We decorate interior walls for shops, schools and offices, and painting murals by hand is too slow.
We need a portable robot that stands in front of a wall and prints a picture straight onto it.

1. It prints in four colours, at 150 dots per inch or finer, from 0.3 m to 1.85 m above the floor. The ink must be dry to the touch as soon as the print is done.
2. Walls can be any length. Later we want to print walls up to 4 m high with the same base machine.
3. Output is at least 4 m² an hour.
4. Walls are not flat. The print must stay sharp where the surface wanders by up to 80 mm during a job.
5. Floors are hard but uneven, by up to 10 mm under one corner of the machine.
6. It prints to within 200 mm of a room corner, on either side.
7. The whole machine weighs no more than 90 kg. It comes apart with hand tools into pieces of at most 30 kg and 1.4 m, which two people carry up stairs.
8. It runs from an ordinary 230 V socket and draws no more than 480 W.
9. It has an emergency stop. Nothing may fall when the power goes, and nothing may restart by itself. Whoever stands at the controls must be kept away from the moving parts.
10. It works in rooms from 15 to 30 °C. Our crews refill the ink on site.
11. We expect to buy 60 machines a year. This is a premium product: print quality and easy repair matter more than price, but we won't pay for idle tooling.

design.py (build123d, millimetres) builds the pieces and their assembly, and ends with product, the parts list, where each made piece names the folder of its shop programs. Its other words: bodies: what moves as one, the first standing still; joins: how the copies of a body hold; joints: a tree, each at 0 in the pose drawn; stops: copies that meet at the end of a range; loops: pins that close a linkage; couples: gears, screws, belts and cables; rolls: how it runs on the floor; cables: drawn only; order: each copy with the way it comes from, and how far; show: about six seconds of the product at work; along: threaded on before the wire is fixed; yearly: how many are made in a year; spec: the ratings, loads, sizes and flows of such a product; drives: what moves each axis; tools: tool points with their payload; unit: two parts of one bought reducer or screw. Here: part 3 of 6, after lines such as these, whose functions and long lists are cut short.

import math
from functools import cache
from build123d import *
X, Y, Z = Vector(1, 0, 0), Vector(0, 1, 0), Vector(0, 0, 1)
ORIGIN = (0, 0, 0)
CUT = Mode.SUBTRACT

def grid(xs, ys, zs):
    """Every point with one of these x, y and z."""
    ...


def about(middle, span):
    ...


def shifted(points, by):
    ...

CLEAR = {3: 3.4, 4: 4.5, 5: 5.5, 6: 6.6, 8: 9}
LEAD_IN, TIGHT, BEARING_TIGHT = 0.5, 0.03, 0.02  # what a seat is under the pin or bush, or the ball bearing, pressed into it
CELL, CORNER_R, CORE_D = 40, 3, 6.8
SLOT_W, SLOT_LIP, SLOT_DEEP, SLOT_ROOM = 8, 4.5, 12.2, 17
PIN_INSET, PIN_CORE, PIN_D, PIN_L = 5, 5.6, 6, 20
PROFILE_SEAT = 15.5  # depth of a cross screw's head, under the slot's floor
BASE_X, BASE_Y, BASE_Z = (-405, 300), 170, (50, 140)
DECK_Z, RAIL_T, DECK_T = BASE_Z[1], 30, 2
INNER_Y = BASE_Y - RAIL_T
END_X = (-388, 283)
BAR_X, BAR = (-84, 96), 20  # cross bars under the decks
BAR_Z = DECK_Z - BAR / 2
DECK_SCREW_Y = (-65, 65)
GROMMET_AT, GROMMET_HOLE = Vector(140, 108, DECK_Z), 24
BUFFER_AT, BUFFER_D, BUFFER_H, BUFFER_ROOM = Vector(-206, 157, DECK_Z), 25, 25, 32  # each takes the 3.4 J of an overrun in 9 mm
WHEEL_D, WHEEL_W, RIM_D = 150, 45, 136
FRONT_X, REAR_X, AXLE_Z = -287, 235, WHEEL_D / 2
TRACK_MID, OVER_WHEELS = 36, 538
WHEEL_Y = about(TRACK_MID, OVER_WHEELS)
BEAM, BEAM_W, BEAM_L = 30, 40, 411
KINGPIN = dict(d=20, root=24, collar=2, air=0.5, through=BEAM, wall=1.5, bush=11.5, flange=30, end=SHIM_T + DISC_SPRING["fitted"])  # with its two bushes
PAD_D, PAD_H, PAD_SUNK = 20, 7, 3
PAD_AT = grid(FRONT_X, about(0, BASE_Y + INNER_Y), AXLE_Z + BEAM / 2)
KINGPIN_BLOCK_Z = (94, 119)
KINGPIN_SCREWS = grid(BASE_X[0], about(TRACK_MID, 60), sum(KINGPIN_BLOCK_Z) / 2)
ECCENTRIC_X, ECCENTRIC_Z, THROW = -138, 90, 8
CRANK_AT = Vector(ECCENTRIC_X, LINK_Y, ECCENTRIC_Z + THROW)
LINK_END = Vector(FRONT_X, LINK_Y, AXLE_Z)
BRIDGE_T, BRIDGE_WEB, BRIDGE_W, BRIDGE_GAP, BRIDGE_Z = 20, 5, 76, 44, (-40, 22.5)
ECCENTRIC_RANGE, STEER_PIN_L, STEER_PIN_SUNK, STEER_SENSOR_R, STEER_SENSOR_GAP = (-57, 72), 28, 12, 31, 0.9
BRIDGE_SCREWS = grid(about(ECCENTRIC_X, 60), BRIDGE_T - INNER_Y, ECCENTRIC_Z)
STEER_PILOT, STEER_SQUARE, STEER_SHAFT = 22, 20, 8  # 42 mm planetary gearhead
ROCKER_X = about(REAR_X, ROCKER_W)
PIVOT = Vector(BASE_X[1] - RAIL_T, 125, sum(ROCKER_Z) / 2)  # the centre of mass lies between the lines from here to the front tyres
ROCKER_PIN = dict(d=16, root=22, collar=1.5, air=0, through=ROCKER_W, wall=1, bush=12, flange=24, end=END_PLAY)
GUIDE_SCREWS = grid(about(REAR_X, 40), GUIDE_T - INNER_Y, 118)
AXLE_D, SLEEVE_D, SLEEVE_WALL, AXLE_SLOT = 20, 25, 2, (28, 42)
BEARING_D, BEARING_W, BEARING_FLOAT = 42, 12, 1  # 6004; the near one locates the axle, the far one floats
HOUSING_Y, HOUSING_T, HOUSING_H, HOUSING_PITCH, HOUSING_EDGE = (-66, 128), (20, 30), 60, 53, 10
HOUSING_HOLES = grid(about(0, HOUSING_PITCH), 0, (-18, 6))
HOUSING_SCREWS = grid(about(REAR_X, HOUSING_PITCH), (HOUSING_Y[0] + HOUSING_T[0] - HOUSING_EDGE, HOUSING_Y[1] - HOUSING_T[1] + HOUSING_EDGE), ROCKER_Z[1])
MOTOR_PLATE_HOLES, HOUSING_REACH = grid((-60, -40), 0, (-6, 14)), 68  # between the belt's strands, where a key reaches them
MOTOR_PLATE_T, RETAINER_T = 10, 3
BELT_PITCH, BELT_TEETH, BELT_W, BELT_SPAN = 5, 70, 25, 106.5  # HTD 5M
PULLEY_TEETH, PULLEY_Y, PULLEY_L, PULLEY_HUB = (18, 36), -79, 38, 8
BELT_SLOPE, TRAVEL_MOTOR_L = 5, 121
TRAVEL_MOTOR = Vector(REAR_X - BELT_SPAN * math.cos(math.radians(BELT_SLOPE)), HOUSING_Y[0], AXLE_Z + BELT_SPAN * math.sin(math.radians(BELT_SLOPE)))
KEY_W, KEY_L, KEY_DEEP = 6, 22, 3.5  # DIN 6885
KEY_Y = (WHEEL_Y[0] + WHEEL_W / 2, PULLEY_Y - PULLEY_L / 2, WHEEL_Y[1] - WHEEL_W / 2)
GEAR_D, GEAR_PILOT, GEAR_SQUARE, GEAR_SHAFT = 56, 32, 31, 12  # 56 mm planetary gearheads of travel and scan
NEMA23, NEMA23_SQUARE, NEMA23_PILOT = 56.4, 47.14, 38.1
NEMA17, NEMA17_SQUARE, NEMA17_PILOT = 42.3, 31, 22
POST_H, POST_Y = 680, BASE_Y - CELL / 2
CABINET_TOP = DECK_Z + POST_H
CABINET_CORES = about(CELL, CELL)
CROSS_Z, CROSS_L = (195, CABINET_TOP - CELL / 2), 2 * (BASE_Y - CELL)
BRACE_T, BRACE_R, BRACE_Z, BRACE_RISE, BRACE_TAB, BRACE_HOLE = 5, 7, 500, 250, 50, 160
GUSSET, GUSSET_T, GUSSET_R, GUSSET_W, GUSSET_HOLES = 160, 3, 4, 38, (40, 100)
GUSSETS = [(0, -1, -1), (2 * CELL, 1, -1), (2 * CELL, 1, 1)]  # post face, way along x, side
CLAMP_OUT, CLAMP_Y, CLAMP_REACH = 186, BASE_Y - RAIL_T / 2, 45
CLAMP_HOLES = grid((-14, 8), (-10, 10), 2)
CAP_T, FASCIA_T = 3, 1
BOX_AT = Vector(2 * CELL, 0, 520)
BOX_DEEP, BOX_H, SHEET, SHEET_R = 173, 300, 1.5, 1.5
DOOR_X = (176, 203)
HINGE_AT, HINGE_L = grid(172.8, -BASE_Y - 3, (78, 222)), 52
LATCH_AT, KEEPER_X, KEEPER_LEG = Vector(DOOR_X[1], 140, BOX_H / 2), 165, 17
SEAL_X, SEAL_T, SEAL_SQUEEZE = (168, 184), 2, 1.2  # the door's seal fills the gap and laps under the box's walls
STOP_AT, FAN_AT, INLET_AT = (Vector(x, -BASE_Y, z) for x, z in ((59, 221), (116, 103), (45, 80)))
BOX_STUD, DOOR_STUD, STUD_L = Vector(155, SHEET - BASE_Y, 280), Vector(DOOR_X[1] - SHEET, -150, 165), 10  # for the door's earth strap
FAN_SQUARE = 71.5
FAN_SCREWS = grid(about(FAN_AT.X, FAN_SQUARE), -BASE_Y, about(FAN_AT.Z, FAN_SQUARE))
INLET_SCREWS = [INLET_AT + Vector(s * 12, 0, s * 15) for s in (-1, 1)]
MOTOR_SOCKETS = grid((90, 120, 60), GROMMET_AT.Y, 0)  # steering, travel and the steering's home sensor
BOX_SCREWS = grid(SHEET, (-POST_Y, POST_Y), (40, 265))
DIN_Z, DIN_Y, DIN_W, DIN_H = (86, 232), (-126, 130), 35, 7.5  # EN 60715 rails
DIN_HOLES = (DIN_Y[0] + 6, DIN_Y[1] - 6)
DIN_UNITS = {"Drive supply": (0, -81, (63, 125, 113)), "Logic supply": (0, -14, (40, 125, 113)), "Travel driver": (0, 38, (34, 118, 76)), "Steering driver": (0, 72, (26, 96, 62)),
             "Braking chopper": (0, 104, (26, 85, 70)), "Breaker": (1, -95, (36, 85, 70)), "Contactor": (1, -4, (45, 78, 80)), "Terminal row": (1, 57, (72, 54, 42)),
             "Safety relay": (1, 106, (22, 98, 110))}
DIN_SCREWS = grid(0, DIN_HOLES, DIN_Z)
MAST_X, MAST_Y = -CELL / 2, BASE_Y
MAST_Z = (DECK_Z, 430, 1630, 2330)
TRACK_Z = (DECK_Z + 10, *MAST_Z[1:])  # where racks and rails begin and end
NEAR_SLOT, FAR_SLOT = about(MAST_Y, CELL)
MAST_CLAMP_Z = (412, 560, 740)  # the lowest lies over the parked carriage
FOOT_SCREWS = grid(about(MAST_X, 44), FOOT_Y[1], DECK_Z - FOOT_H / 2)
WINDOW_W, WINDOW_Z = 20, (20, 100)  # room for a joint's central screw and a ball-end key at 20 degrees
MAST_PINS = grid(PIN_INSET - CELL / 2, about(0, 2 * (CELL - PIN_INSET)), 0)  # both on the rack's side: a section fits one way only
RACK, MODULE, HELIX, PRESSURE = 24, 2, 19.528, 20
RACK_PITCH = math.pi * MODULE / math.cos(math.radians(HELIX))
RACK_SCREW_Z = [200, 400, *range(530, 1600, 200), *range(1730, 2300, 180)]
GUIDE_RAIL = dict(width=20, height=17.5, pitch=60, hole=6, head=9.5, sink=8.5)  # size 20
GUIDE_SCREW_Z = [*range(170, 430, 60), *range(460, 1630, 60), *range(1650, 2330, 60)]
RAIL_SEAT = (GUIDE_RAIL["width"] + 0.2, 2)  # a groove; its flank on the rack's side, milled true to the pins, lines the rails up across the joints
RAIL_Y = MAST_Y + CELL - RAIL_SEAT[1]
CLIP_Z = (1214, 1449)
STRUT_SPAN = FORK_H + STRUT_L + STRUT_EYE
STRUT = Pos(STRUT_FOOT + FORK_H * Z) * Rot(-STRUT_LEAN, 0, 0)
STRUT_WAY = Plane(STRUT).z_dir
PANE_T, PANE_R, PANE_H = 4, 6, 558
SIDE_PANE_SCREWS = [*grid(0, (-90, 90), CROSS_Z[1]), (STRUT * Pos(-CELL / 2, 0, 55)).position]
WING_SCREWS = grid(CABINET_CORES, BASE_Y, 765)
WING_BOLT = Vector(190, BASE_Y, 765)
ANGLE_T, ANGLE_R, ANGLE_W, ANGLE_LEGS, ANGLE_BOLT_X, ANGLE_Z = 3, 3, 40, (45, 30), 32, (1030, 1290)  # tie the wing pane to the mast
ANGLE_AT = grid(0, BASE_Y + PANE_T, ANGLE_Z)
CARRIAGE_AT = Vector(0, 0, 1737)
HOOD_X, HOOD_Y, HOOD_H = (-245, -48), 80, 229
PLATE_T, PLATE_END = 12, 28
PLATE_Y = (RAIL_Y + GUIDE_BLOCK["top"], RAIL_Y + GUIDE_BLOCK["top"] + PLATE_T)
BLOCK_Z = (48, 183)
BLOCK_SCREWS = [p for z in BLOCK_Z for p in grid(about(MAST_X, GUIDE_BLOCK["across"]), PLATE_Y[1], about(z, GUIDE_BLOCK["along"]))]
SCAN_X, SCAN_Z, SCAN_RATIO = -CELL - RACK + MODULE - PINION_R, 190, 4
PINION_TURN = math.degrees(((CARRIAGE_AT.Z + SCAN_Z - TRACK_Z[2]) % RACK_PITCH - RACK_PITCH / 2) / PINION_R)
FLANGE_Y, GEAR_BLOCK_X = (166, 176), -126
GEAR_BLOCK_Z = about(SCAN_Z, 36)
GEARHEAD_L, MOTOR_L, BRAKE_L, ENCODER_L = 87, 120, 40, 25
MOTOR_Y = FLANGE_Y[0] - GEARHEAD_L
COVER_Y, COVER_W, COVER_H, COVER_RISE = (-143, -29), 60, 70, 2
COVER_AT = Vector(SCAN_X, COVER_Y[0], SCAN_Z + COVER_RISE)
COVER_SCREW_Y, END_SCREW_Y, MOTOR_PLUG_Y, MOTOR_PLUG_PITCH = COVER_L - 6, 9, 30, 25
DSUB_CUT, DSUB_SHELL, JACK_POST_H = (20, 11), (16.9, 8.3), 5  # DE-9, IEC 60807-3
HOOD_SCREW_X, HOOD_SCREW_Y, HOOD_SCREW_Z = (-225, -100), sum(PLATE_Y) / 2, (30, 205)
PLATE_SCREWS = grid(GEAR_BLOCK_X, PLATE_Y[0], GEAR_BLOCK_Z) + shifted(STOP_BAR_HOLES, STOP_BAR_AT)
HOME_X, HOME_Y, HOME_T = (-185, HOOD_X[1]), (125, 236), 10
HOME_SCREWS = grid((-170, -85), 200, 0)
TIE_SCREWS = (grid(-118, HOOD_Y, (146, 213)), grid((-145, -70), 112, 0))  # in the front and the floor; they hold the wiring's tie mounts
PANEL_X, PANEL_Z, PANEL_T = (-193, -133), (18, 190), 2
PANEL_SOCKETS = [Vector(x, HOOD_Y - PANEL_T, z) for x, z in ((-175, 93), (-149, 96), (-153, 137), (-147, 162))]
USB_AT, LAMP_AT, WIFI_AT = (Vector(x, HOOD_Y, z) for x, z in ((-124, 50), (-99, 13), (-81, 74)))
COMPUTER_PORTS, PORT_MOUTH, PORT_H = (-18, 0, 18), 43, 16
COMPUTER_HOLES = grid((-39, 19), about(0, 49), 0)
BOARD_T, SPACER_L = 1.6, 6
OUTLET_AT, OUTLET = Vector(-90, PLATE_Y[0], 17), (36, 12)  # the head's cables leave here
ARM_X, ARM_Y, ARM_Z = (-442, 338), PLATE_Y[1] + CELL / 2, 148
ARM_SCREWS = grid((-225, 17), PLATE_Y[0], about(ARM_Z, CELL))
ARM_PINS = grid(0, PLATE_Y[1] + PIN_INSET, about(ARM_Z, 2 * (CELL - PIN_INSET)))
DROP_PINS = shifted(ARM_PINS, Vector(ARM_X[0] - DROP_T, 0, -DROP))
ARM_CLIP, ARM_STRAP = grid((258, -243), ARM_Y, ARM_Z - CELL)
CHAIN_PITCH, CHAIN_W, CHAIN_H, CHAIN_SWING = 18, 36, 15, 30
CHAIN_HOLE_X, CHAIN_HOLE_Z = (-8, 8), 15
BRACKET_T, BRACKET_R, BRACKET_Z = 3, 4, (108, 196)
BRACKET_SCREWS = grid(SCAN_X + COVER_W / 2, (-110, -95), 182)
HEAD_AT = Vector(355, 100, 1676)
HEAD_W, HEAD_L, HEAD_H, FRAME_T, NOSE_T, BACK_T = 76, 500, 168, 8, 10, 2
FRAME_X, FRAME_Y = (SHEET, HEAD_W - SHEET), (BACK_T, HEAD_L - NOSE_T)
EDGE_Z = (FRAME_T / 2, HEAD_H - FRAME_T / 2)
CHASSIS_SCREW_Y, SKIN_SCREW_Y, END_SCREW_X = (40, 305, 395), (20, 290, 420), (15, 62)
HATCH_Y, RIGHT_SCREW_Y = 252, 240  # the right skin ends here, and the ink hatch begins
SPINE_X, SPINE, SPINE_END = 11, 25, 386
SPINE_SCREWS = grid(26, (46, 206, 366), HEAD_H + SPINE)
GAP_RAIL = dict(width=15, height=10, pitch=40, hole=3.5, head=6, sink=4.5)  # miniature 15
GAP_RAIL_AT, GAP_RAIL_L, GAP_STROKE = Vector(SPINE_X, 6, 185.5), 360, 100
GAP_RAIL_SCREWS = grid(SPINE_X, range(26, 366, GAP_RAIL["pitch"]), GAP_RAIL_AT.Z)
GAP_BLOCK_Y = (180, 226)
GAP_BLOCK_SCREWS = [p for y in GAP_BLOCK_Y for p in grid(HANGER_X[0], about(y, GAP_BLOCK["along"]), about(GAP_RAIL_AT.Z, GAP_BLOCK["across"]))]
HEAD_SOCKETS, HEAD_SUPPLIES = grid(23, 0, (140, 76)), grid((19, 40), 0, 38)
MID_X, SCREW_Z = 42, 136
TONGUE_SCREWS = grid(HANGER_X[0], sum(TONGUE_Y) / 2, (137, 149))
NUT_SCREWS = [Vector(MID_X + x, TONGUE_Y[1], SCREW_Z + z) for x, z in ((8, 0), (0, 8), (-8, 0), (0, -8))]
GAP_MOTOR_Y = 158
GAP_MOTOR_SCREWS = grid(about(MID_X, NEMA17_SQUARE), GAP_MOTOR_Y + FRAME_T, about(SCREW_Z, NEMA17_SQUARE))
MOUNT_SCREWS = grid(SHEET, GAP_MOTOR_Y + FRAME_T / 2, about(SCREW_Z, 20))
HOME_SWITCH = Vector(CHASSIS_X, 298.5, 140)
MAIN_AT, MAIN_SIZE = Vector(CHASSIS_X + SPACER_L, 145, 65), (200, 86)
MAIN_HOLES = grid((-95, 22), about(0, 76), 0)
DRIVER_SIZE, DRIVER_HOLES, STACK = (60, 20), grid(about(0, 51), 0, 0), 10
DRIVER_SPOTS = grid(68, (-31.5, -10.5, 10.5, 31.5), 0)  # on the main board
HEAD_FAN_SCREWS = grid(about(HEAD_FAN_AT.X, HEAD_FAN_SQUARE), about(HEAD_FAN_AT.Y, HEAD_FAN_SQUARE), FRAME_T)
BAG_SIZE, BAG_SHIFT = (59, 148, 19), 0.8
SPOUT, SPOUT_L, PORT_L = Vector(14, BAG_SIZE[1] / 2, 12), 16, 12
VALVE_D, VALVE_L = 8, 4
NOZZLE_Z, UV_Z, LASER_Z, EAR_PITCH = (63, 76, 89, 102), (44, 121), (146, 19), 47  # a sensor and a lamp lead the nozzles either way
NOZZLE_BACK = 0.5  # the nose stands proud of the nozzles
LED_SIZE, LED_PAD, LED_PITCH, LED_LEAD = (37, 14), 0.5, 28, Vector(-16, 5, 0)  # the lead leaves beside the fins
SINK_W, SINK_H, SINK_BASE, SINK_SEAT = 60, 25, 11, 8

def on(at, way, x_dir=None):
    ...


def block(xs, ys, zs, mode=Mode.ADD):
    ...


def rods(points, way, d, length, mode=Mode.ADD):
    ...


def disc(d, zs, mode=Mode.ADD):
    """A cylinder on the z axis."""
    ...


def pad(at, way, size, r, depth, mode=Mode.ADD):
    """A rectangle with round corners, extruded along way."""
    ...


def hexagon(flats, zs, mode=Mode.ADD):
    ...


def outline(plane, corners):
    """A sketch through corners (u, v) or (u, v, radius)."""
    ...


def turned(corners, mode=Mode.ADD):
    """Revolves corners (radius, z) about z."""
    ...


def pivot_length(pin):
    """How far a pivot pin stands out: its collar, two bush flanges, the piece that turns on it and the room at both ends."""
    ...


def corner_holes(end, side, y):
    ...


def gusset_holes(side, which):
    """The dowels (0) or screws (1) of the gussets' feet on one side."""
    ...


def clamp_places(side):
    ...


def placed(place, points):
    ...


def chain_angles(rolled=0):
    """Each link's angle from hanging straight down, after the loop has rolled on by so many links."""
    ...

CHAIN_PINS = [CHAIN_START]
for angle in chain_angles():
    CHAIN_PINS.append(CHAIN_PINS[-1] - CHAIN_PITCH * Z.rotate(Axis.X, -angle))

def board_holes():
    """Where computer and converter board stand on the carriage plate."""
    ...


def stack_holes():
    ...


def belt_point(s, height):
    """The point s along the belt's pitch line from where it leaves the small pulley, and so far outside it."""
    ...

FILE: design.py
def make_pulley(large):
    teeth, (bore, key, hub) = PULLEY_TEETH[large], ((GEAR_SHAFT, 4, 22), (AXLE_D, KEY_W, 36))[large]
    tip = teeth * BELT_PITCH / (2 * math.pi) - 0.57
    rim, start, end = tip + 2.5, PULLEY_HUB + 1.5, PULLEY_L - 1.5
    tooth = belt_point((30.5 if large else 65.5) * BELT_PITCH, 0) - large * BELT_SPAN * X  # one that lies in this pulley
    with BuildPart() as pulley:
        turned([(bore / 2, 0), (hub / 2, 0), (hub / 2, PULLEY_HUB), (rim, PULLEY_HUB), (rim, start), (tip, start), (tip, end), (rim, end), (rim, PULLEY_L), (bore / 2, PULLEY_L)])
        with BuildSketch(Plane.XY.offset(start)):
            with PolarLocations(tip - 0.5, teeth, math.degrees(math.atan2(tooth.Y, tooth.X))):
                Circle(1.65)
        extrude(amount=end - start, mode=CUT)
        block((0, bore / 2 + 0.46 * key), about(0, key), (0, PULLEY_L), CUT)
        if not large:
            rods([4 * Z], Y, 4, hub, CUT)
    return pulley.part


def stepper_body(side, zs):
    with BuildSketch(Plane.XY.offset(zs[0]), mode=Mode.PRIVATE) as section:
        Rectangle(side, side)
        chamfer(section.vertices(), 4)
    extrude(section.sketch, zs[1] - zs[0])


def square(pitch, z):
    return grid(about(0, pitch), about(0, pitch), z)


def gearhead_case(length):
    disc(GEAR_PILOT, (0, 3))
    disc(GEAR_D, (25 - length, 0))
    pad(-length * Z, Z, (NEMA23, NEMA23), 3, 25)
    disc(16.1, (-15, 3), CUT)
    rods(square(GEAR_SQUARE, 0), -Z, 5, 10, CUT)


def make_travel_motor():
    with BuildPart() as motor:
        gearhead_case(70)
        stepper_body(NEMA23, (-TRAVEL_MOTOR_L, -70))
    return motor.part


def make_gear_shaft(length, inside):
    with BuildPart() as shaft:
        turned([(0, 0.1 - inside), (8, 0.1 - inside), (8, 11), (GEAR_SHAFT / 2, 11), (GEAR_SHAFT / 2, length - LEAD_IN), (GEAR_SHAFT / 2 - LEAD_IN, length), (0, length)])
        pad((GEAR_SHAFT / 2, 0, 25), -X, (4, 20), 4, 2.5, CUT)
        disc(5, (length - 12, length), CUT)
    return shaft.part


def make_steering_motor():
    with BuildPart() as motor:
        disc(STEER_PILOT, (0, 2))
        disc(42, (-48, 0))
        stepper_body(NEMA17, (-88, -48))
        disc(STEER_SHAFT + 0.1, (-12, 2), CUT)
        rods(square(STEER_SQUARE, 0), -Z, 3, 7, CUT)
    return motor.part


def make_steering_shaft():
    with BuildPart() as shaft:
        disc(STEER_SHAFT, (-11.9, 26))
        block(about(0, STEER_SHAFT), (3.5, 5), (7, 26), CUT)
    return shaft.part


@cache
def make_buffer():
    with BuildPart() as buffer:
        turned([(0, -10), (3, -10), (3, 0), (BUFFER_D / 2, 0), (BUFFER_D / 2, BUFFER_H, 1.5), (0, BUFFER_H)])
    return buffer.part


def make_grommet():
    hole = GROMMET_HOLE / 2
    with BuildPart() as grommet:
        turned([(9, -2), (15, -2, 1), (15, 0), (hole, 0), (hole, DECK_T), (15, DECK_T), (15, DECK_T + 2, 1), (9, DECK_T + 2)])
    return grommet.part


@cache
def make_toggle_clamp():
    with BuildPart() as clamp:
        pad((-2, 0, 0), Z, (44, 30), 3, 2)
        rods(CLAMP_HOLES, -Z, CLEAR[4], 2, CUT)
        for y in (-5, 3):
            extrude(outline(Plane.XZ.offset(-y), [(-24, 2), (20, 2), (12, 24, 6), (-6, 30), (-8, 48, 5), (-24, 48, 7)]), 2, dir=Y)
            extrude(outline(Plane.XZ.offset(-y), [(-6, 20), (7, 20), (9, 60, 5), (5, 72), (-5, 72), (-9, 60, 5)]), 2, dir=Y)
        block((-20, CLAMP_REACH + 9), (-3, 3), (35, 45))
        block((-5, 5), (-3, 3), (62, 100))
        rods([(-16, -6.2, 40), (1, -6.2, 40), (0, -6.2, 62), (2, -6.2, 15)], Y, 7, 12.4)
        for z, d, length in ((GUSSET_T, 11, 8), (11, 5, 50), (30, 10, 5), (45, 10, 5)):  # pad, spindle and its two nuts
            rods([(CLAMP_REACH, 0, z)], Z, d, length)
    return clamp.part


@cache
def make_clamp_grip():
    with BuildPart() as grip:
        pad(76 * Z, Z, (17, 12), 5, 62)
        fillet(grip.edges().group_by(Axis.Z)[-1], 4.5)
        block((-5, 5), (-3, 3), (76, 100), CUT)
    return grip.part


# Bought units of the cabinet; panel parts have the panel's outer face at z = 0
@cache
def make_end_cap():
    with BuildPart() as cap:
        pad(ORIGIN, Z, (CELL - 0.6, CELL - 0.6), CORNER_R, CAP_T)
        disc(CORE_D + 0.06, (-10, 0))
    return cap.part


@cache
def make_hinge_post():
    with BuildPart() as post:
        for side in (-1, 1):
            disc(6, (side * 14, side * HINGE_L / 2))
            block((-6, 0), (1, 3), (side * 14, side * HINGE_L / 2))
        block((-6, -4), (2, 3), about(0, HINGE_L))
        disc(2.96, about(0, HINGE_L), CUT)
    return post.part


@cache
def make_hinge_leaf():
    with BuildPart() as leaf:
        disc(5.6, about(0, 27.9))
        block((0, 4), (1, 2.8), about(0, 27.9))
        block((3.4, 18), (1, 3), about(0, HINGE_L))
        disc(3.1, about(0, HINGE_L), CUT)
    return leaf.part


def make_latch_housing():
    with BuildPart() as housing:
        turned([(4.05, -18), (10, -18), (10, 0), (14, 0), (13, 4), (6.5, 4), (6.5, 0), (4.05, 0)])
    return housing.part


def make_latch_cam():
    reach = KEEPER_X - LATCH_AT.X
    with BuildPart() as cam:
        turned([(0, reach), (6, reach), (6, -18.05), (4, -18.05), (4, 0), (6.2, 0), (6.2, 4), (0, 4)])
        pad((8, 0, reach), -Z, (32, 16), 7, 3)
        for side in (-1, 1):  # ramps of 16 degrees draw the door onto its seal
            extrude(outline(Plane.YZ.offset(7), [(3 * side, reach), (10 * side, reach), (10 * side, reach - 2)]), 18, dir=X, mode=CUT)
        block((-7, 7), (-1, 1), (1.5, 4), CUT)
    return cam.part


def make_door_seal():
    outside = (2 * BASE_Y, BOX_H)
    with BuildPart() as seal:
        for (start, end), inset, mode in (((BOX_DEEP - SEAL_SQUEEZE, DOOR_X[0]), 0, Mode.ADD), (SEAL_X, SHEET, Mode.ADD), (SEAL_X, SHEET + SEAL_T, CUT)):
            pad((start, 0, BOX_H / 2), X, [size - 2 * inset for size in outside], 1, end - start, mode)
    return seal.part


def make_reset_button():
    with BuildPart() as button:
        turned([(0, -14), (11, -14), (11, 0), (15, 0), (15, 10, 2), (11, 10), (11, 9), (0, 9)])
    return button.part


def make_stop_button():
    with BuildPart() as button:
        turned([(0, -14), (11, -14), (11, 14), (15, 14), (15, 22), (20, 24), (20, 36, 5), (0, 38)])
    return button.part


def make_stop_collar():
    with BuildPart() as collar:
        turned([(11, 0), (30, 0), (30, 2), (22, 2), (20, 14, 2), (11, 14)])
    return collar.part


def make_switch_block(size):
    with BuildPart() as body:
        pad(-SHEET * Z, -Z, size[:2], 3, size[2])
        disc(22, (-15, 0), CUT)
    return body.part


def make_switch_knob():
    with BuildPart() as knob:
        pad(ORIGIN, Z, (48, 48), 4, 4)
        turned([(0, -14), (11, -14), (11, 4), (19, 4), (17, 16), (0, 16)])
        pad(16 * Z, Z, (38, 10), 4, 14)
    return knob.part


def make_fan(side, deep, pitch, hole):
    with BuildPart() as fan:
        pad(ORIGIN, Z, (side, side), 4, deep)
        disc(0.95 * side, (0, deep), CUT)
        rods(square(pitch, 0), Z, hole, deep, CUT)
        disc(0.4 * side, (0, deep - 1))
        block(about(0, side), about(0, 3), (0, 1.5))
        with Locations(*[Rot(0, 0, 360 * k / 7) * Pos(0.3 * side, 0, 0.55 * deep) * Rot(35, 0, 0) for k in range(7)]):
            Box(0.28 * side, 0.24 * side, 1)
    return fan.part


def make_fan_guard():
    with BuildPart() as guard:
        with BuildSketch():
            for r in (38, 30, 22, 14, 6):
                Circle(r + 0.8)
                Circle(r - 0.8, mode=CUT)
            for turn in (45, -45):
                Rectangle(FAN_SQUARE * math.sqrt(2), 1.6, rotation=turn)
            with Locations(*square(FAN_SQUARE, 0)):
                Circle(4)
                Circle(CLEAR[4] / 2, mode=CUT)
        extrude(amount=1.6)
    return guard.part


def make_mains_inlet():
    with BuildPart() as inlet:
        pad(ORIGIN, Z, (33, 42), 5, 3)
        disc(24, (-30, 0))
        disc(30, (0, 12))
        disc(26, (3, 12), CUT)
        pad((1, -34, 1), Z, (15, 36), 3, 1.5)  # strap of the sealing cap
        pad((1, -31, 1), Z, (7, 16), 3, 1.5, CUT)
        rods([(3, -54, 1)], Z, 26, 12)
        rods([(p.X, p.Z, 0) for p in shifted(INLET_SCREWS, -INLET_AT)], Z, CLEAR[3], 3, CUT)
    return inlet.part


def make_mains_plug():
    with BuildPart() as plug:
        turned([(0, 3), (13, 3), (13, 14), (14, 14), (14, 44), (11, 56), (0, 56)])
    return plug.part


def make_plug_boot():
    with BuildPart() as boot:
        turned([(4.5, 56), (9.5, 56), (6.5, 74), (4.5, 74)])
    return boot.part


def make_plug_latch():
    with BuildPart() as latch:
        pad((0, 14, 26), Y, (10, 20), 3, 3)
    return latch.part


@cache
def make_round_socket(front=10):
    with BuildPart() as socket:
        hexagon(14, (0, 3))
        disc(12, (-12, 3 + front))
        disc(8, (front - 5, 3 + front), CUT)
    return socket.part

@cache
def make_square_socket(tether=False):
    with BuildPart() as socket:
        pad(ORIGIN, Z, (32, 32), 6, 5)
        pad(3 * Z, Z, (26, 26), 4, 2, CUT)
        disc(20, (-16, 13))
        disc(15, (4, 13), CUT)
        if tether:  # the folded strap of its cap
            pad((0, 19, 0), Z, (26, 10), 4, 12)
    return socket.part


@cache
def make_round_plug(thread, length):
    r = thread / 2
    with BuildPart() as plug:
        turned([(r, 5), (r + 1.8, 5), (r + 1.8, 16), (r + 0.5, 17), (r + 0.5, 17 + 0.6 * (length - 17)), (4.8, length), (0, length), (0, 14), (r, 14)])
    return plug.part


def make_data_boot():
    with BuildPart() as boot:
        turned([(2.1, 34), (4.8, 34), (4, 48), (2.1, 48)])
    return boot.part


@cache
def make_din_rail():
    side = [(0, 13.5), (DIN_H - 1, 13.5), (DIN_H - 1, DIN_W / 2), (DIN_H, DIN_W / 2), (DIN_H, 12.5), (1, 12.5)]
    with BuildPart() as rail:
        extrude(outline(Plane.XZ.offset(-DIN_Y[0]), side + [(u, -v) for u, v in side[::-1]]), DIN_Y[1] - DIN_Y[0], dir=Y)
        rods(grid(0, DIN_HOLES, 0), X, CLEAR[5], 1, CUT)
    return rail.part


def make_din_unit(name):
    wide, high, deep = DIN_UNITS[name][2]
    with BuildPart() as unit:
        block((0, deep), about(0, wide), about(0, high))
        block((-3, 0), about(0, wide), about(0, DIN_W + 6))
        block((-1, 0), about(0, wide), about(0, DIN_W), CUT)
        block((-3, 0), about(0, wide), about(0, DIN_W - 4), CUT)
        for side in (-1, 1):  # terminal ledges with their screws
            block((deep - 12, deep), about(0, wide), (side * (high / 2 - 14), side * high / 2), CUT)
            rods(grid(deep - 12, range(7 - wide // 2, wide // 2 - 4, 7), side * (high / 2 - 7)), -X, 4, 3, CUT)
    return unit.part


# Bought units of mast and carriage
def make_rack(k):
    length, slope = TRACK_Z[k + 1] - TRACK_Z[k], math.tan(math.radians(HELIX))
    flank = math.tan(math.radians(PRESSURE)) / math.cos(math.radians(HELIX))
    mouth, floor, root = RACK_PITCH / 4 + MODULE * flank, RACK_PITCH / 4 - 1.25 * MODULE * flank, 2.25 * MODULE - RACK
    gaps = [(n + 0.5) * RACK_PITCH + slope * RACK / 2 for n in range(-2, round(length / RACK_PITCH) + 2)]
    teeth = [c for z in gaps for c in ((-RACK, z - mouth), (root, z - floor), (root, z + floor), (-RACK, z + mouth))]
    with BuildPart() as rack:
        extrude(outline(Plane.XZ.offset(RACK / 2), [(0, teeth[0][1]), *teeth, (0, teeth[-1][1])]), RACK * math.hypot(1, slope), dir=(Y - slope * Z).normalized())
        block((-2 * RACK, RACK), (-RACK, RACK), (0, length), Mode.INTERSECT)
        rods(rack_holes(k), -X, 6, 12, CUT)
    return rack.part


def rack_holes(k):
    return grid(0, 0, [z - TRACK_Z[k] for z in RACK_SCREW_Z if TRACK_Z[k] < z < TRACK_Z[k + 1]])


def rail_section(rail, start, play=0):
    half, high = rail["width"] / 2 + play, rail["height"]
    side = [(half, 0), (half, 0.45 * high), (half - 0.14 * high, 0.58 * high), (half - 0.14 * high, 0.68 * high), (half, 0.8 * high), (half, high + play)]
    return outline(Plane.YZ.offset(start), side + [(-u, v) for u, v in side[::-1]])


def guide_rail(rail, length, holes):
    with BuildPart() as part:
        extrude(rail_section(rail, 0), length, dir=X)
        with Locations(*grid(holes, 0, rail["height"])):
            CounterBoreHole(rail["hole"] / 2, rail["head"] / 2, rail["sink"])
    return part.part


def make_mast_rail(k):
    return guide_rail(GUIDE_RAIL, TRACK_Z[k + 1] - TRACK_Z[k], [z - TRACK_Z[k] for z in GUIDE_SCREW_Z if TRACK_Z[k] < z < TRACK_Z[k + 1]])


def make_gap_rail():
    return guide_rail(GAP_RAIL, GAP_RAIL_L, [p.Y - GAP_RAIL_AT.Y for p in GAP_RAIL_SCREWS])


def block_holes(size):
    return grid(about(0, size["along"]), about(0, size["across"]), size["top"])


def make_guide_block(rail, size):
    with BuildPart() as part:
        block(about(0, 0.66 * size["length"]), about(0, size["width"]), (size["gap"], size["top"]))
        block(about(0, size["length"]), about(0, size["width"] - 1), (size["gap"], size["top"] - 1))  # end caps with wipers
        extrude(rail_section(rail, -size["length"], 0.05), 2 * size["length"], dir=X, mode=CUT)
        rods(block_holes(size), -Z, size["m"], size["deep"], CUT)
    return part.part


@cache
def make_cable_clip():
    with BuildPart() as clip:
        pad(ORIGIN, Z, (16, 34), 2, 18)
        for y in (-10.5, 10.5):
            pad((-8, y, 9), X, (7.4, 13), 4, 16, CUT)
        disc(CLEAR[5], (0, 4), CUT)
        disc(10, (3, 18), CUT)
    return clip.part


def make_cable_strap():
    with BuildPart() as strap:
        pad(ORIGIN, Z, (16, 20), 2, 10)
        block((6.5, 8), about(0, 16), (10, 76))
        disc(CLEAR[5], (0, 4), CUT)
        disc(10, (3, 10), CUT)
    return strap.part


@cache
def make_tie_mount():
    with BuildPart() as mount:
        pad(ORIGIN, Z, (8, 10), 2, 11)
        disc(3, (0, 6), CUT)
        block(about(0, 8), about(0, 5), (7.5, 9.5), CUT)
    return mount.part


def chain_cheeks(z, reach, outer):
    """One end of a link: the outer cheeks have the eyes, the inner ones the pins."""
    for way in (X, -X):
        start = CHAIN_W / 2 - (1.9 if outer else 4)
        rods([start * way + z * Z], way, CHAIN_H, 1.9)
        block((start * way.X, (start + 1.9) * way.X), about(0, CHAIN_H), (z, z + reach))
        rods([start * way + z * Z], way, 5.1 if outer else 5, CHAIN_W / 2 - start, CUT if outer else Mode.ADD)


@cache
def make_chain_link():
    with BuildPart() as link:
        block(about(0, CHAIN_W), about(0, CHAIN_H), about(-CHAIN_PITCH / 2, 2.6))
        block(about(0, CHAIN_W - 8), about(0, CHAIN_H), about(-CHAIN_PITCH / 2, 12))
        block(about(0, CHAIN_W - 8), about(0, CHAIN_H - 4), (-CHAIN_PITCH, 0), CUT)
        block(about(0, 1.5), about(0, CHAIN_H), about(-CHAIN_PITCH / 2, 8))  # keeps the two cables apart
        chain_cheeks(0, -CHAIN_PITCH / 2, True)
        chain_cheeks(-CHAIN_PITCH, CHAIN_PITCH / 2, False)
    return link.part


def make_chain_end(moving):
    way = -1 if moving else 1
    with BuildPart() as end:
        block(about(0, CHAIN_W), about(0, CHAIN_H), (way * 8, way * 20))
        block(about(0, CHAIN_W - 8), (-CHAIN_H / 2, CHAIN_H / 2 - 2), (way * 8, way * 20), CUT)
        chain_cheeks(0, way * 9, moving)
        rods(grid(CHAIN_HOLE_X, 0, way * CHAIN_HOLE_Z), Y, CLEAR[3], CHAIN_H, CUT)
    return end.part


def make_scan_gearhead():
    with BuildPart() as case:
        gearhead_case(GEARHEAD_L)
        disc(NEMA23_PILOT, (-GEARHEAD_L, 2 - GEARHEAD_L), CUT)
        disc(16.1, (-GEARHEAD_L, 0), CUT)
        disc(20.1, (-GEARHEAD_L, 24 - GEARHEAD_L), CUT)
        rods(square(NEMA23_SQUARE, -GEARHEAD_L), Z, 4, 10, CUT)
        rods([(10 - GEARHEAD_L) * Z], -Y, 8, NEMA23, CUT)  # for the clamp's key
    return case.part


def make_input_hub():
    with BuildPart() as hub:
        disc(20, (3, 23.9))
        disc(8, (3, 21), CUT)
        block((0, 10), about(0, 1), (3, 16), CUT)
    return hub.part


def cover_holes(side):
    return grid(side * NEMA23 / 2, about(0, 24), COVER_Y[0] + COVER_SCREW_Y - MOTOR_Y)


def make_scan_motor():
    with BuildPart() as motor:
        pad(ORIGIN, -Z, (NEMA23, NEMA23), 3, MOTOR_L)
        for corner in square(NEMA23, -5):
            pad(corner, -Z, (19, 19), 4, MOTOR_L, CUT)
        block(about(0, NEMA23), (-50, -NEMA23 / 2), (-104, -2))  # its driver
        disc(NEMA23_PILOT, (0, 1.6))
        disc(8.1, (-MOTOR_L, 2), CUT)
        disc(34.6, (12 - MOTOR_L, -12), CUT)
        rods(square(NEMA23_SQUARE, 0), -Z, CLEAR[4], 5, CUT)
        for side in (-1, 1):
            rods(cover_holes(side), -side * X, 3, 8, CUT)
    return motor.part


def make_scan_rotor():
    with BuildPart() as rotor:
        disc(8, (5 - MOTOR_L - BRAKE_L - ENCODER_L, 20))
        disc(34, (12.1 - MOTOR_L, -12.1))
    return rotor.part


def make_outlet_grommet():
    with BuildPart() as grommet:
        for z, more, length, mode in ((0, 0, PLATE_T, Mode.ADD), (-1.5, 4, 1.5, Mode.ADD), (PLATE_T, 4, 1.5, Mode.ADD), (-1.5, -3, PLATE_T + 3, CUT)):
            pad(z * Z, Z, [size + more for size in OUTLET], OUTLET[1], length, mode)
    return grommet.part


def jack_holes(z):
    return grid(about(0, MOTOR_PLUG_PITCH), 0, z)


def make_motor_socket():
    with BuildPart() as socket:
        pad(-SHEET * Z, -Z, (31, 12.5), 1, 4)
        pad(-SHEET * Z, Z, DSUB_SHELL, 2.5, 6)
        rods(jack_holes(-SHEET), -Z, 3, 4, CUT)
    return socket.part


@cache
def make_jack_post():
    with BuildPart() as post:
        hexagon(5, (0, JACK_POST_H))
        disc(3, (-6, 0))
        disc(3, (0.5, JACK_POST_H), CUT)
    return post.part


def make_motor_plug():
    with BuildPart() as plug:
        pad(0.5 * Z, Z, [size + 1 for size in DSUB_SHELL], 3, JACK_POST_H)
        pad(ORIGIN, Z, DSUB_SHELL, 2.5, JACK_POST_H - 0.5, CUT)
        pad(JACK_POST_H * Z, Z, (32, 13), 2, 2.5)
        extrude(outline(Plane.XZ.offset(-6.5), [(-9, 7), (9, 7), (9, 14), (6, 22), (-6, 22), (-9, 14)]), 13, dir=-Y)
        rods(jack_holes(JACK_POST_H), Z, 3.2, 2.5, CUT)
    return plug.part


def make_computer():
    with BuildPart() as computer:
        pad(ORIGIN, Z, (85, 56), 3, BOARD_T)
        rods(COMPUTER_HOLES, Z, 3.2, BOARD_T, CUT)
        for y in COMPUTER_PORTS:
            block((24, PORT_MOUTH), about(y, 15), (BOARD_T, PORT_H))
        block((-20, -4), (-8, 8), (BOARD_T, 9))
        block((-34, 15), (22, 27), (BOARD_T, 10))
    return computer.part


def make_wifi_adapter():
    with BuildPart() as adapter:
        pad(ORIGIN, Z, (64, 68), 9, 18)
        fillet(adapter.edges().group_by(Axis.Z)[-1], 3)
    return adapter.part


def make_power_lamp():
    with BuildPart() as lamp:
        turned([(0, -18), (4, -18), (4, 0), (5, 0), (5, 1.5), (2.5, 1.5), (1.5, 2.3), (0, 2.5)])
    return lamp.part


# Bought units of the head
def make_gap_motor():
    with BuildPart() as motor:
        stepper_body(NEMA17, (-40, 0))
        disc(NEMA17_PILOT, (0, 2))
        disc(8.1, (-12, 2), CUT)
        rods(square(NEMA17_SQUARE, 0), -Z, 3, 4.5, CUT)
    return motor.part


def make_gap_nut():
    with BuildPart() as nut:
        disc(10.2, (-10, 5))
        disc(22, (0, 3.5))
        disc(8.1, (-10, 5), CUT)
        rods([(p.X - MID_X, p.Z - SCREW_Z, 0) for p in NUT_SCREWS], Z, 3.5, 3.5, CUT)
    return nut.part


def make_home_switch():
    with BuildPart() as switch:
        pad(ORIGIN, Z, (18, 12), 1, 6)
        rods(grid((-5, 5), 0, 0), Z, 3.2, 6, CUT)
    return switch.part


@cache
def make_print_head():
    with BuildPart() as head:
        pad(ORIGIN, -Z, (25.8, 7.8), 2.5, NOSE_T - NOZZLE_BACK)
        pad(ORIGIN, Z, (54, 11.5), 3, 4)
        block(about(0, 36), about(0, 11.5), (4, 30))
        disc(3, (30, 35))
        rods(grid(about(0, EAR_PITCH), 0, 0), Z, 3.2, 4, CUT)
    return head.part


@cache
def make_uv_module():
    with BuildPart() as module:
        pad(ORIGIN, -Z, LED_SIZE, 2.5, 9)
        rods(grid(about(0, LED_PITCH), 0, 0), -Z, 3.2, 9, CUT)
        rods(grid(about(0, LED_PITCH), 0, -5), -Z, 6, 4, CUT)
    return module.part


@cache
def make_lamp_pad():
    with BuildPart() as part:
        pad(ORIGIN, -Z, LED_SIZE, 2.5, LED_PAD)
        rods(grid(about(0, LED_PITCH), 0, 0), -Z, 3.2, LED_PAD, CUT)
        rods([LED_LEAD], -Z, CLEAR[4], LED_PAD, CUT)
    return part.part


@cache
def make_laser_sensor():
    with BuildPart() as sensor:
        pad(ORIGIN, Z, (55, 20), 2, 24)
        pad(ORIGIN, -Z, (26, 10), 2.5, 2)
        rods(grid(about(0, EAR_PITCH), 0, 0), Z, 3.2, 24, CUT)
    return sensor.part


@cache
def make_ink_bag():
    wide, long, thick = BAG_SIZE
    with BuildPart() as bag:
        block(about(BAG_SHIFT, wide), about(0, long), (SHEET, SHEET + thick))
        fillet(bag.edges(), 5)
        rods([SPOUT], Y, 6, 4)
        rods([SPOUT], Y, 3, SPOUT_L)
    return bag.part


@cache
def make_fill_port():
    with BuildPart() as port:
        rods([ORIGIN], Y, 6, PORT_L)
        rods([PORT_L * Y], Y, VALVE_D, VALVE_L)
        rods([(PORT_L - 4) * Y], X, 5, 10)
        rods([(8, PORT_L - 4, 0)], X, 7.8, 8)  # Luer lock, ISO 80369-7
        rods([(10, PORT_L - 4, 0)], X, 4.3, 6, CUT)
        rods([ORIGIN], Y, 3 - TIGHT, 4, CUT)
    return port.part


@cache
def make_pinch_clamp():
    with BuildPart() as clamp:
        pad(ORIGIN, Z, (8, 14), 3, 6)
        disc(3, (0, 6), CUT)
    return clamp.part


# Places
def spots(points, way, lift=0, along=None, frame=Pos()):
    """Places at these points of a module, facing way, lifted off them."""
    return [frame * on(p + lift * way, way, along) for p in points]


def raised(places, *lifts):
    return [at * Pos(0, 0, lift) for at in places for lift in lifts]


def din_place(name):
    rail, y, _ = DIN_UNITS[name]
    return BOX * Pos(SHEET + DIN_H, y, DIN_Z[rail])


def nose_spots(heights, pitch=None, lift=0):
    return spots(grid(about(MID_X, pitch) if pitch else MID_X, FRAME_Y[1], heights), -Y, lift, frame=HEAD)


SIDES = (-1, 1)
BOX, CARRIAGE, HEAD = Pos(BOX_AT), Pos(CARRIAGE_AT), Pos(HEAD_AT)
CLAMPS = clamp_places(-1) + clamp_places(1)
KINGPIN_AT = Vector(FRONT_X, TRACK_MID, AXLE_Z)
KINGPIN_ROOT, ROCKER_ROOT = on((FRONT_X, TRACK_MID, KINGPIN_BLOCK_Z[0]), -Z), on(PIVOT, -X)
KINGPIN_END, ROCKER_END = KINGPIN_ROOT * Pos(0, 0, pivot_length(KINGPIN)), ROCKER_ROOT * Pos(0, 0, pivot_length(ROCKER_PIN))
STUBS = [on(KINGPIN_AT + s * BEAM_L / 2 * Y, s * Y) for s in SIDES]
STEER_DRIVE = on((ECCENTRIC_X, BRIDGE_T - INNER_Y, ECCENTRIC_Z), -Y)
STEER_SENSOR = STEER_DRIVE * on((0, -STEER_SENSOR_R, 0), -Z)
KEY_WAY = X.rotate(Axis.Y, BELT_SLOPE)
FREE_WHEELS, DRIVE_WHEELS = ([on((x, y - s * WHEEL_W, AXLE_Z), s * Y, KEY_WAY) for y, s in zip(WHEEL_Y, SIDES)] for x in (FRONT_X, REAR_X))
AXLE = Pos(REAR_X, TRACK_MID, AXLE_Z) * Rot(0, 90 + BELT_SLOPE, 0)
HUB_DISCS = raised(DRIVE_WHEELS, WHEEL_W) + [KINGPIN_END]
HOUSINGS = [Location((REAR_X, y, AXLE_Z), turn) for y, turn in zip(HOUSING_Y, (0, 180))]
AXLE_BEARINGS = [at * on(sunk * Y, Y) for at, sunk in zip(HOUSINGS, (0, BEARING_FLOAT))]
TRAVEL_DRIVE = on(TRAVEL_MOTOR, -Y, KEY_WAY)
BELT_PLANE = TRAVEL_DRIVE * Pos(0, 0, HOUSING_Y[0] - PULLEY_Y)
SHAFT_KEY = on((GEAR_SHAFT / 2 - 2.5, 0, 25), X)
BRACE_SPOTS = [at for s in SIDES for at in spots(grid(CABINET_CORES, s * CROSS_L / 2, BRACE_Z + s * BRACE_HOLE), -s * Y, along=Z)]
GUSSET_SPOTS = [on((x, s * POST_Y, DECK_Z + z), way * X, Z) for x, way, s in GUSSETS for z in GUSSET_HOLES]
STUDS = [BOX * on(BOX_STUD, Y), BOX * on(DOOR_STUD, -X)]
RAIL_SPOTS, RAIL_GRIP = spots(grid(MAST_X, RAIL_Y, GUIDE_SCREW_Z), Y, along=Z), GUIDE_RAIL["height"] - GUIDE_RAIL["sink"]
CLIP_SPOTS = spots(grid(0, NEAR_SLOT, CLIP_Z), X, along=Z)
MAST_TOP = Pos(MAST_X, MAST_Y, MAST_Z[-1])
STRUT_TOP = on((STRUT * Pos(-CELL / 2, 0, STRUT_SPAN)).position, X, Z)
PANE_SPOTS, WING_SPOTS = [on(p, -X, along) for p, along in zip(SIDE_PANE_SCREWS, (Y, Y, STRUT_WAY))], spots(WING_SCREWS, Y, along=Z)
ANGLE_SPOTS, ANGLE_BOLTS = spots(grid(0, FAR_SLOT, ANGLE_Z), X, along=Z), spots(grid(ANGLE_BOLT_X, BASE_Y, ANGLE_Z), -Y)
CHAIN_PLACES = [Pos(pin) * Rot(-angle, 0, 0) for pin, angle in zip(CHAIN_PINS, chain_angles() + [180])]
SCAN_DRIVE, SCAN_MOTOR = spots(grid(SCAN_X, (FLANGE_Y[0], MOTOR_Y), SCAN_Z), Y, frame=CARRIAGE)
PINION = SCAN_DRIVE * Rot(0, 0, PINION_TURN)
MOTOR_PLUG = CARRIAGE * on(COVER_AT + Vector(0, MOTOR_PLUG_Y, -COVER_H / 2), -Z)
GAP_DRIVE = HEAD * on((MID_X, GAP_MOTOR_Y, SCREW_Z), Y)
MAIN_BOARD = HEAD * on(MAIN_AT, X)
PANEL_SPOTS, FLOOR_SPOTS = spots(PANEL_SOCKETS, -Y, frame=CARRIAGE), spots(MOTOR_SOCKETS, -Z, frame=BOX)
ARM_SPOTS = spots([ARM_CLIP, ARM_STRAP], -Z, frame=CARRIAGE)

PLACES = {
    # Platform
    "Corner screw": [at for s in SIDES for end in (0, 1) for at in spots(corner_holes(end, s, BASE_Y - 8), s * Y)],
    "Deck bar": spots(grid(BAR_X, 0, BAR_Z), Z),
    "Bar dowel": spots(grid(BAR_X, -INNER_Y, BAR_Z), Y, -PIN_L / 2),
    "Bar screw": spots(grid(BAR_X, BASE_Y, BAR_Z), Y, -7),
    "Deck screw": spots(grid(END_X + BAR_X, DECK_SCREW_Y, DECK_Z), Z, DECK_T),
    "Toggle clamp": CLAMPS,
    "Clamp grip": CLAMPS,
    "Clamp screw": spots([p for at in CLAMPS for p in placed(at, CLAMP_HOLES)], Z),
    # Steering
    "Kingpin block screw": spots(KINGPIN_SCREWS, -X, -8),
    "Thrust pad": spots(PAD_AT, -Z, PAD_SUNK - PAD_H),
    "Kingpin bush": [on(KINGPIN_AT + BEAM / 2 * way, way) for way in (Z, -Z)],
    "Stub axle": STUBS,
    "Eye outer": spots([LINK_END, CRANK_AT], -Y),
    "Wheel spacer": raised(FREE_WHEELS, 9),
    "Wheel bearing inner": raised(FREE_WHEELS, 0, WHEEL_W - 9),
    "Wheel bearing outer": raised(FREE_WHEELS, 0, WHEEL_W - 9),
    "Free wheel": FREE_WHEELS,
    "Free tyre": FREE_WHEELS,
    "Stub washer": raised(FREE_WHEELS, WHEEL_W),
    "Stub lock washer": raised(FREE_WHEELS, WHEEL_W + 1.6),
    "Stub screw": raised(FREE_WHEELS, WHEEL_W + 2.3),
    "Bridge screw": spots(BRIDGE_SCREWS, Y),
    "Steering motor screw": [STEER_DRIVE * Pos(p) for p in square(STEER_SQUARE, BRIDGE_WEB)],
    "Steering sensor nut": raised([STEER_SENSOR], 0, -BRIDGE_WEB - 3),
    # Rocker and travel drive
    "Rocker bush": [on((x, PIVOT.Y, PIVOT.Z), way) for x, way in zip(ROCKER_X, (-X, X))],
    "U guide screw": spots(GUIDE_SCREWS, Y, -6),
    "Housing screw": spots(HOUSING_SCREWS, Z, -7),
    "Axle bearing outer": AXLE_BEARINGS,
    "Axle bearing inner": AXLE_BEARINGS,
    "Retainer screw": spots(placed(HOUSINGS[1], HOUSING_HOLES), Y, RETAINER_T),
    "Motor plate screw": spots(placed(HOUSINGS[0], MOTOR_PLATE_HOLES), -Y, MOTOR_PLATE_T),
    "Travel motor screw": [on(TRAVEL_MOTOR, -Y) * Pos(p) for p in square(GEAR_SQUARE, MOTOR_PLATE_T)],
    "Axle key": [AXLE * Pos(0, y - TRACK_MID, AXLE_D / 2 - KEY_DEEP) for y in KEY_Y],
    "Drive wheel": DRIVE_WHEELS,
    "Drive tyre": DRIVE_WHEELS,
    "Hub disc": HUB_DISCS,
    "Hub lock washer": raised(HUB_DISCS, 5),
    "Hub screw": raised(HUB_DISCS, 5.8),
    # Cabinet frame
    "Cross beam": spots(grid(CELL, -CROSS_L / 2, CROSS_Z), Y),
    "Frame screw": [at for s in SIDES for at in spots(grid(CABINET_CORES, s * BASE_Y, CROSS_Z), s * Y, -PROFILE_SEAT)],
    "Brace screw": raised(BRACE_SPOTS, BRACE_T),
    "Brace nut": raised(BRACE_SPOTS, -SLOT_LIP),
    "Gusset": [Pos(x, s * BASE_Y, DECK_Z) * turn for (x, way, s), turn in zip(GUSSETS, (Rot(0, -90, 0), Rot(), on(ORIGIN, X, Z)))],
    "Gusset screw": raised(GUSSET_SPOTS, GUSSET_T),
    "Gusset nut": raised(GUSSET_SPOTS, -SLOT_LIP),
    "Gusset dowel": spots(gusset_holes(-1, 0) + gusset_holes(1, 0), Z, -14),
    "Cabinet screw": spots(gusset_holes(-1, 1) + gusset_holes(1, 1), Z, GUSSET_T),
    "End cap": spots(grid(CABINET_CORES, (-POST_Y, POST_Y), CABINET_TOP)[1:], Z),
    # Electrical box
    "Box washer": spots(BOX_SCREWS, X, frame=BOX),
    "Box screw": spots(BOX_SCREWS, X, 0.7, frame=BOX),
    "Box nut": spots(BOX_SCREWS, X, -SHEET - SLOT_LIP, Z, BOX),
    "Hinge post": spots(HINGE_AT, Z, frame=BOX),
    "Hinge pin": spots(HINGE_AT, Z, -HINGE_L / 2, frame=BOX),
    "Hinge leaf": spots(HINGE_AT, Z, frame=BOX),
    "Fan screw": spots(FAN_SCREWS, -Y, 1.6, frame=BOX),
    "Fan nut": spots(FAN_SCREWS, Y, SHEET + 25, frame=BOX),
    "Inlet screw": spots(INLET_SCREWS, -Y, 3, frame=BOX),
    "Platform socket nut": spots(MOTOR_SOCKETS, Z, SHEET, frame=BOX),
    "Mounting rail": spots(grid(SHEET, 0, DIN_Z), Z, frame=BOX),
    "Mounting rail screw": spots(DIN_SCREWS, -X, frame=BOX),
    "Mounting rail nut": spots(DIN_SCREWS, X, SHEET + 1, frame=BOX),
    # Mast
    "Rack screw": spots(grid(0, FAR_SLOT, RACK_SCREW_Z), X, -PROFILE_SEAT),
    "Rail screw": raised(RAIL_SPOTS, RAIL_GRIP),
    "Rail nut": raised(RAIL_SPOTS, RAIL_SEAT[1] - SLOT_LIP),
    "Foot block screw": spots(FOOT_SCREWS, Y, -8),
    "Mast diamond pin": spots(shifted(grid(MAST_X, MAST_Y, MAST_Z[1:]), MAST_PINS[0]), Z, -PIN_L / 2),
    "Mast pin": spots(shifted(grid(MAST_X, MAST_Y, MAST_Z[1:]), MAST_PINS[1]), Z, -PIN_L / 2),
    "Joint screw": spots(grid(MAST_X, MAST_Y, MAST_Z[1:3]), Z, WINDOW_Z[0]),
    "Mast screw": spots(grid(-CELL, NEAR_SLOT, MAST_CLAMP_Z), -X, -PROFILE_SEAT),
    "Mast nut": spots(grid(0, NEAR_SLOT, MAST_CLAMP_Z), -X, -SLOT_LIP, Z),
    "Mast clip": CLIP_SPOTS,
    "Mast clip screw": raised(CLIP_SPOTS, 3),
    "Mast clip nut": raised(CLIP_SPOTS, -SLOT_LIP),
    # Strut and guard
    "Pane screw": raised(PANE_SPOTS, PANE_T),
    "Wing pane screw": raised(WING_SPOTS, PANE_T + 1),
    "Pane nut": raised(PANE_SPOTS + WING_SPOTS, -SLOT_LIP),
    "Pane washer": raised(WING_SPOTS + [on(WING_BOLT, Y)], PANE_T) + ANGLE_BOLTS,
    "Pane angle": spots(ANGLE_AT, Z),
    "Angle screw": raised(ANGLE_SPOTS, ANGLE_T),
    "Angle slot nut": raised(ANGLE_SPOTS, -SLOT_LIP),
    "Angle bolt": spots(shifted(ANGLE_AT, ANGLE_BOLT_X * X), Y, ANGLE_T),
    "Angle nut": raised(ANGLE_BOLTS, 1),
    # Energy chain
    "Fixed end screw": spots(grid(CHAIN_HOLE_X, CHAIN_H / 2, CHAIN_HOLE_Z), -Y, 2, frame=CHAIN_PLACES[0]),
    "Chain link": CHAIN_PLACES[:-1],
    "Moving end screw": spots(grid(CHAIN_HOLE_X, CHAIN_H / 2, -CHAIN_HOLE_Z), -Y, 2, frame=CHAIN_PLACES[-1]),
    # Carriage
    "Guide block": spots(grid(MAST_X, RAIL_Y, BLOCK_Z), Y, 0, Z, CARRIAGE),
    "Block screw": spots(BLOCK_SCREWS, Y, -5.5, frame=CARRIAGE),
    "Plate screw": spots(PLATE_SCREWS, Y, 5.5, frame=CARRIAGE),
    "Flange screw": spots(grid(GEAR_BLOCK_X, FLANGE_Y[0], GEAR_BLOCK_Z), -Y, frame=CARRIAGE),
    "Gearhead screw": [SCAN_DRIVE * Pos(p) for p in square(GEAR_SQUARE, 4.5)],
    "Scan motor screw": spots(square(NEMA23_SQUARE, -5), -Z, frame=SCAN_MOTOR),
    "Cover screw": [at for s in SIDES for at in spots(cover_holes(s), s * X, (COVER_W - NEMA23) / 2, frame=SCAN_MOTOR)],
    "End cover screw": [CARRIAGE * on(COVER_AT + Vector(0, END_SCREW_Y, s * (COVER_H / 2 + SHEET)), s * Z) for s in SIDES],
    "Jack post": spots(jack_holes(0), Z, along=Y, frame=MOTOR_PLUG),
    "Motor plug screw": spots(jack_holes(JACK_POST_H + 2.5), Z, frame=MOTOR_PLUG),
    "Bracket screw": spots(BRACKET_SCREWS, X, BRACKET_T, frame=CARRIAGE),
    "Bracket nut": spots(BRACKET_SCREWS, -X, SHEET, frame=CARRIAGE),
    "Hood screw": (spots(grid(HOOD_X[0], HOOD_SCREW_Y, HOOD_SCREW_Z), -X, frame=CARRIAGE) + spots(grid(HOOD_SCREW_X, HOOD_SCREW_Y, HOOD_H), Z, frame=CARRIAGE)
                   + spots(grid(HOOD_SCREW_X[0], HOOD_SCREW_Y, 0), -Z, frame=CARRIAGE)),
    "Home plate screw": spots(HOME_SCREWS, -Z, HOME_T, frame=CARRIAGE),
    "Home plate nut": spots(HOME_SCREWS, Z, SHEET, frame=CARRIAGE),
    "Tie screw": [at for points, way in zip(TIE_SCREWS, (-Y, -Z)) for at in spots(points, way, frame=CARRIAGE)],
    "Tie mount": [at for points, way in zip(TIE_SCREWS, (Y, Z)) for at in spots(points, way, SHEET, frame=CARRIAGE)],

    "Panel socket nut": spots(shifted(PANEL_SOCKETS, PANEL_T * Y) + [USB_AT], Y, SHEET, frame=CARRIAGE),
    "Board spacer": spots(board_holes(), -Y, frame=CARRIAGE),
    "Board screw": spots(board_holes(), -Y, SPACER_L + BOARD_T, frame=CARRIAGE),
    "Arm screw": spots(ARM_SCREWS, -Y, -3, frame=CARRIAGE),
    "Arm nut": spots(ARM_SCREWS, -Y, PLATE_Y[0] - PLATE_Y[1] - SLOT_LIP, frame=CARRIAGE),
    "Arm pin": [at for x, way in zip(ARM_X, (-X, X)) for at in spots(shifted(ARM_PINS, x * X), way, -PIN_L / 2, frame=CARRIAGE)],
    "Drop plate pin": spots(DROP_PINS, -X, -PIN_L / 2, frame=CARRIAGE),
    "Arm clip screw": raised(ARM_SPOTS, 3),
    "Arm clip nut": raised(ARM_SPOTS, -SLOT_LIP),
    # Head
    "Gap block": spots(grid(SPINE_X, GAP_BLOCK_Y, GAP_RAIL_AT.Z), -X, frame=HEAD),
    "Gap block screw": spots(GAP_BLOCK_SCREWS, -X, -3.5, frame=HEAD),
    "Tongue screw": spots(TONGUE_SCREWS, -X, -4.5, frame=HEAD),
    "Gap nut screw": spots(NUT_SCREWS, Y, 3.5, frame=HEAD),
    "Gap motor screw": spots(GAP_MOTOR_SCREWS, Y, frame=HEAD),
    "Mount screw": spots(MOUNT_SCREWS, -X, -4.5, frame=HEAD),
    "Gap rail screw": spots(GAP_RAIL_SCREWS, -X, GAP_RAIL["height"] - GAP_RAIL["sink"], frame=HEAD),
    "Spine screw": spots(SPINE_SCREWS, Z, -7.5, frame=HEAD),
    "Chassis screw": [at for z, way in ((0, -Z), (HEAD_H, Z)) for at in spots(grid(SHEET + FRAME_T / 2, CHASSIS_SCREW_Y, z), way, -3.5, frame=HEAD)],
    "Nose screw": spots(grid(END_SCREW_X, HEAD_L, EDGE_Z), Y, -4, frame=HEAD),
    "Skin screw": spots(grid(0, SKIN_SCREW_Y, EDGE_Z), -X, frame=HEAD) + spots(grid(HEAD_W, (SKIN_SCREW_Y[0], RIGHT_SCREW_Y), EDGE_Z), X, frame=HEAD),
    "Hatch screw": spots(grid(HEAD_W, SKIN_SCREW_Y[1:], EDGE_Z), X, frame=HEAD),
    "Back panel screw": spots(grid(END_SCREW_X, 0, EDGE_Z), -Y, frame=HEAD),
    "Head socket nut": spots(HEAD_SOCKETS, Y, BACK_T, Z, frame=HEAD),
    "Supply socket": spots(HEAD_SUPPLIES, -Y, frame=HEAD),
    "Supply socket nut": spots(HEAD_SUPPLIES, Y, BACK_T, frame=HEAD),
    "Supply plug": spots(HEAD_SUPPLIES, -Y, frame=HEAD),
    "Home switch screw": spots(shifted(grid(0, (-5, 5), 0), HOME_SWITCH), X, 6, frame=HEAD),
    "Main board spacer": spots(MAIN_HOLES, Z, -SPACER_L, frame=MAIN_BOARD),
    "Main board screw": spots(MAIN_HOLES, Z, BOARD_T, frame=MAIN_BOARD),
    "Head board": spots(DRIVER_SPOTS, Z, BOARD_T + STACK, frame=MAIN_BOARD),
    "Stack spacer": spots(stack_holes(), Z, BOARD_T, frame=MAIN_BOARD),
    "Stack screw": spots(stack_holes(), Z, 2 * BOARD_T + STACK, frame=MAIN_BOARD),
    "Stack nut": spots(stack_holes(), -Z, frame=MAIN_BOARD),
    "Head fan screw": spots(HEAD_FAN_SCREWS, Z, 10, frame=HEAD),
    "Print head": nose_spots(NOZZLE_Z),
    "Print head screw": nose_spots(NOZZLE_Z, EAR_PITCH, 4),
    "Lamp sink": nose_spots(UV_Z),
    "Sink screw": nose_spots(UV_Z, EAR_PITCH, SINK_SEAT),
    "Lamp lead bush": [at * Pos(LED_LEAD) for at in nose_spots(UV_Z)],
    "Lamp pad": nose_spots(UV_Z),
    "UV lamp": nose_spots(UV_Z, lift=-LED_PAD),
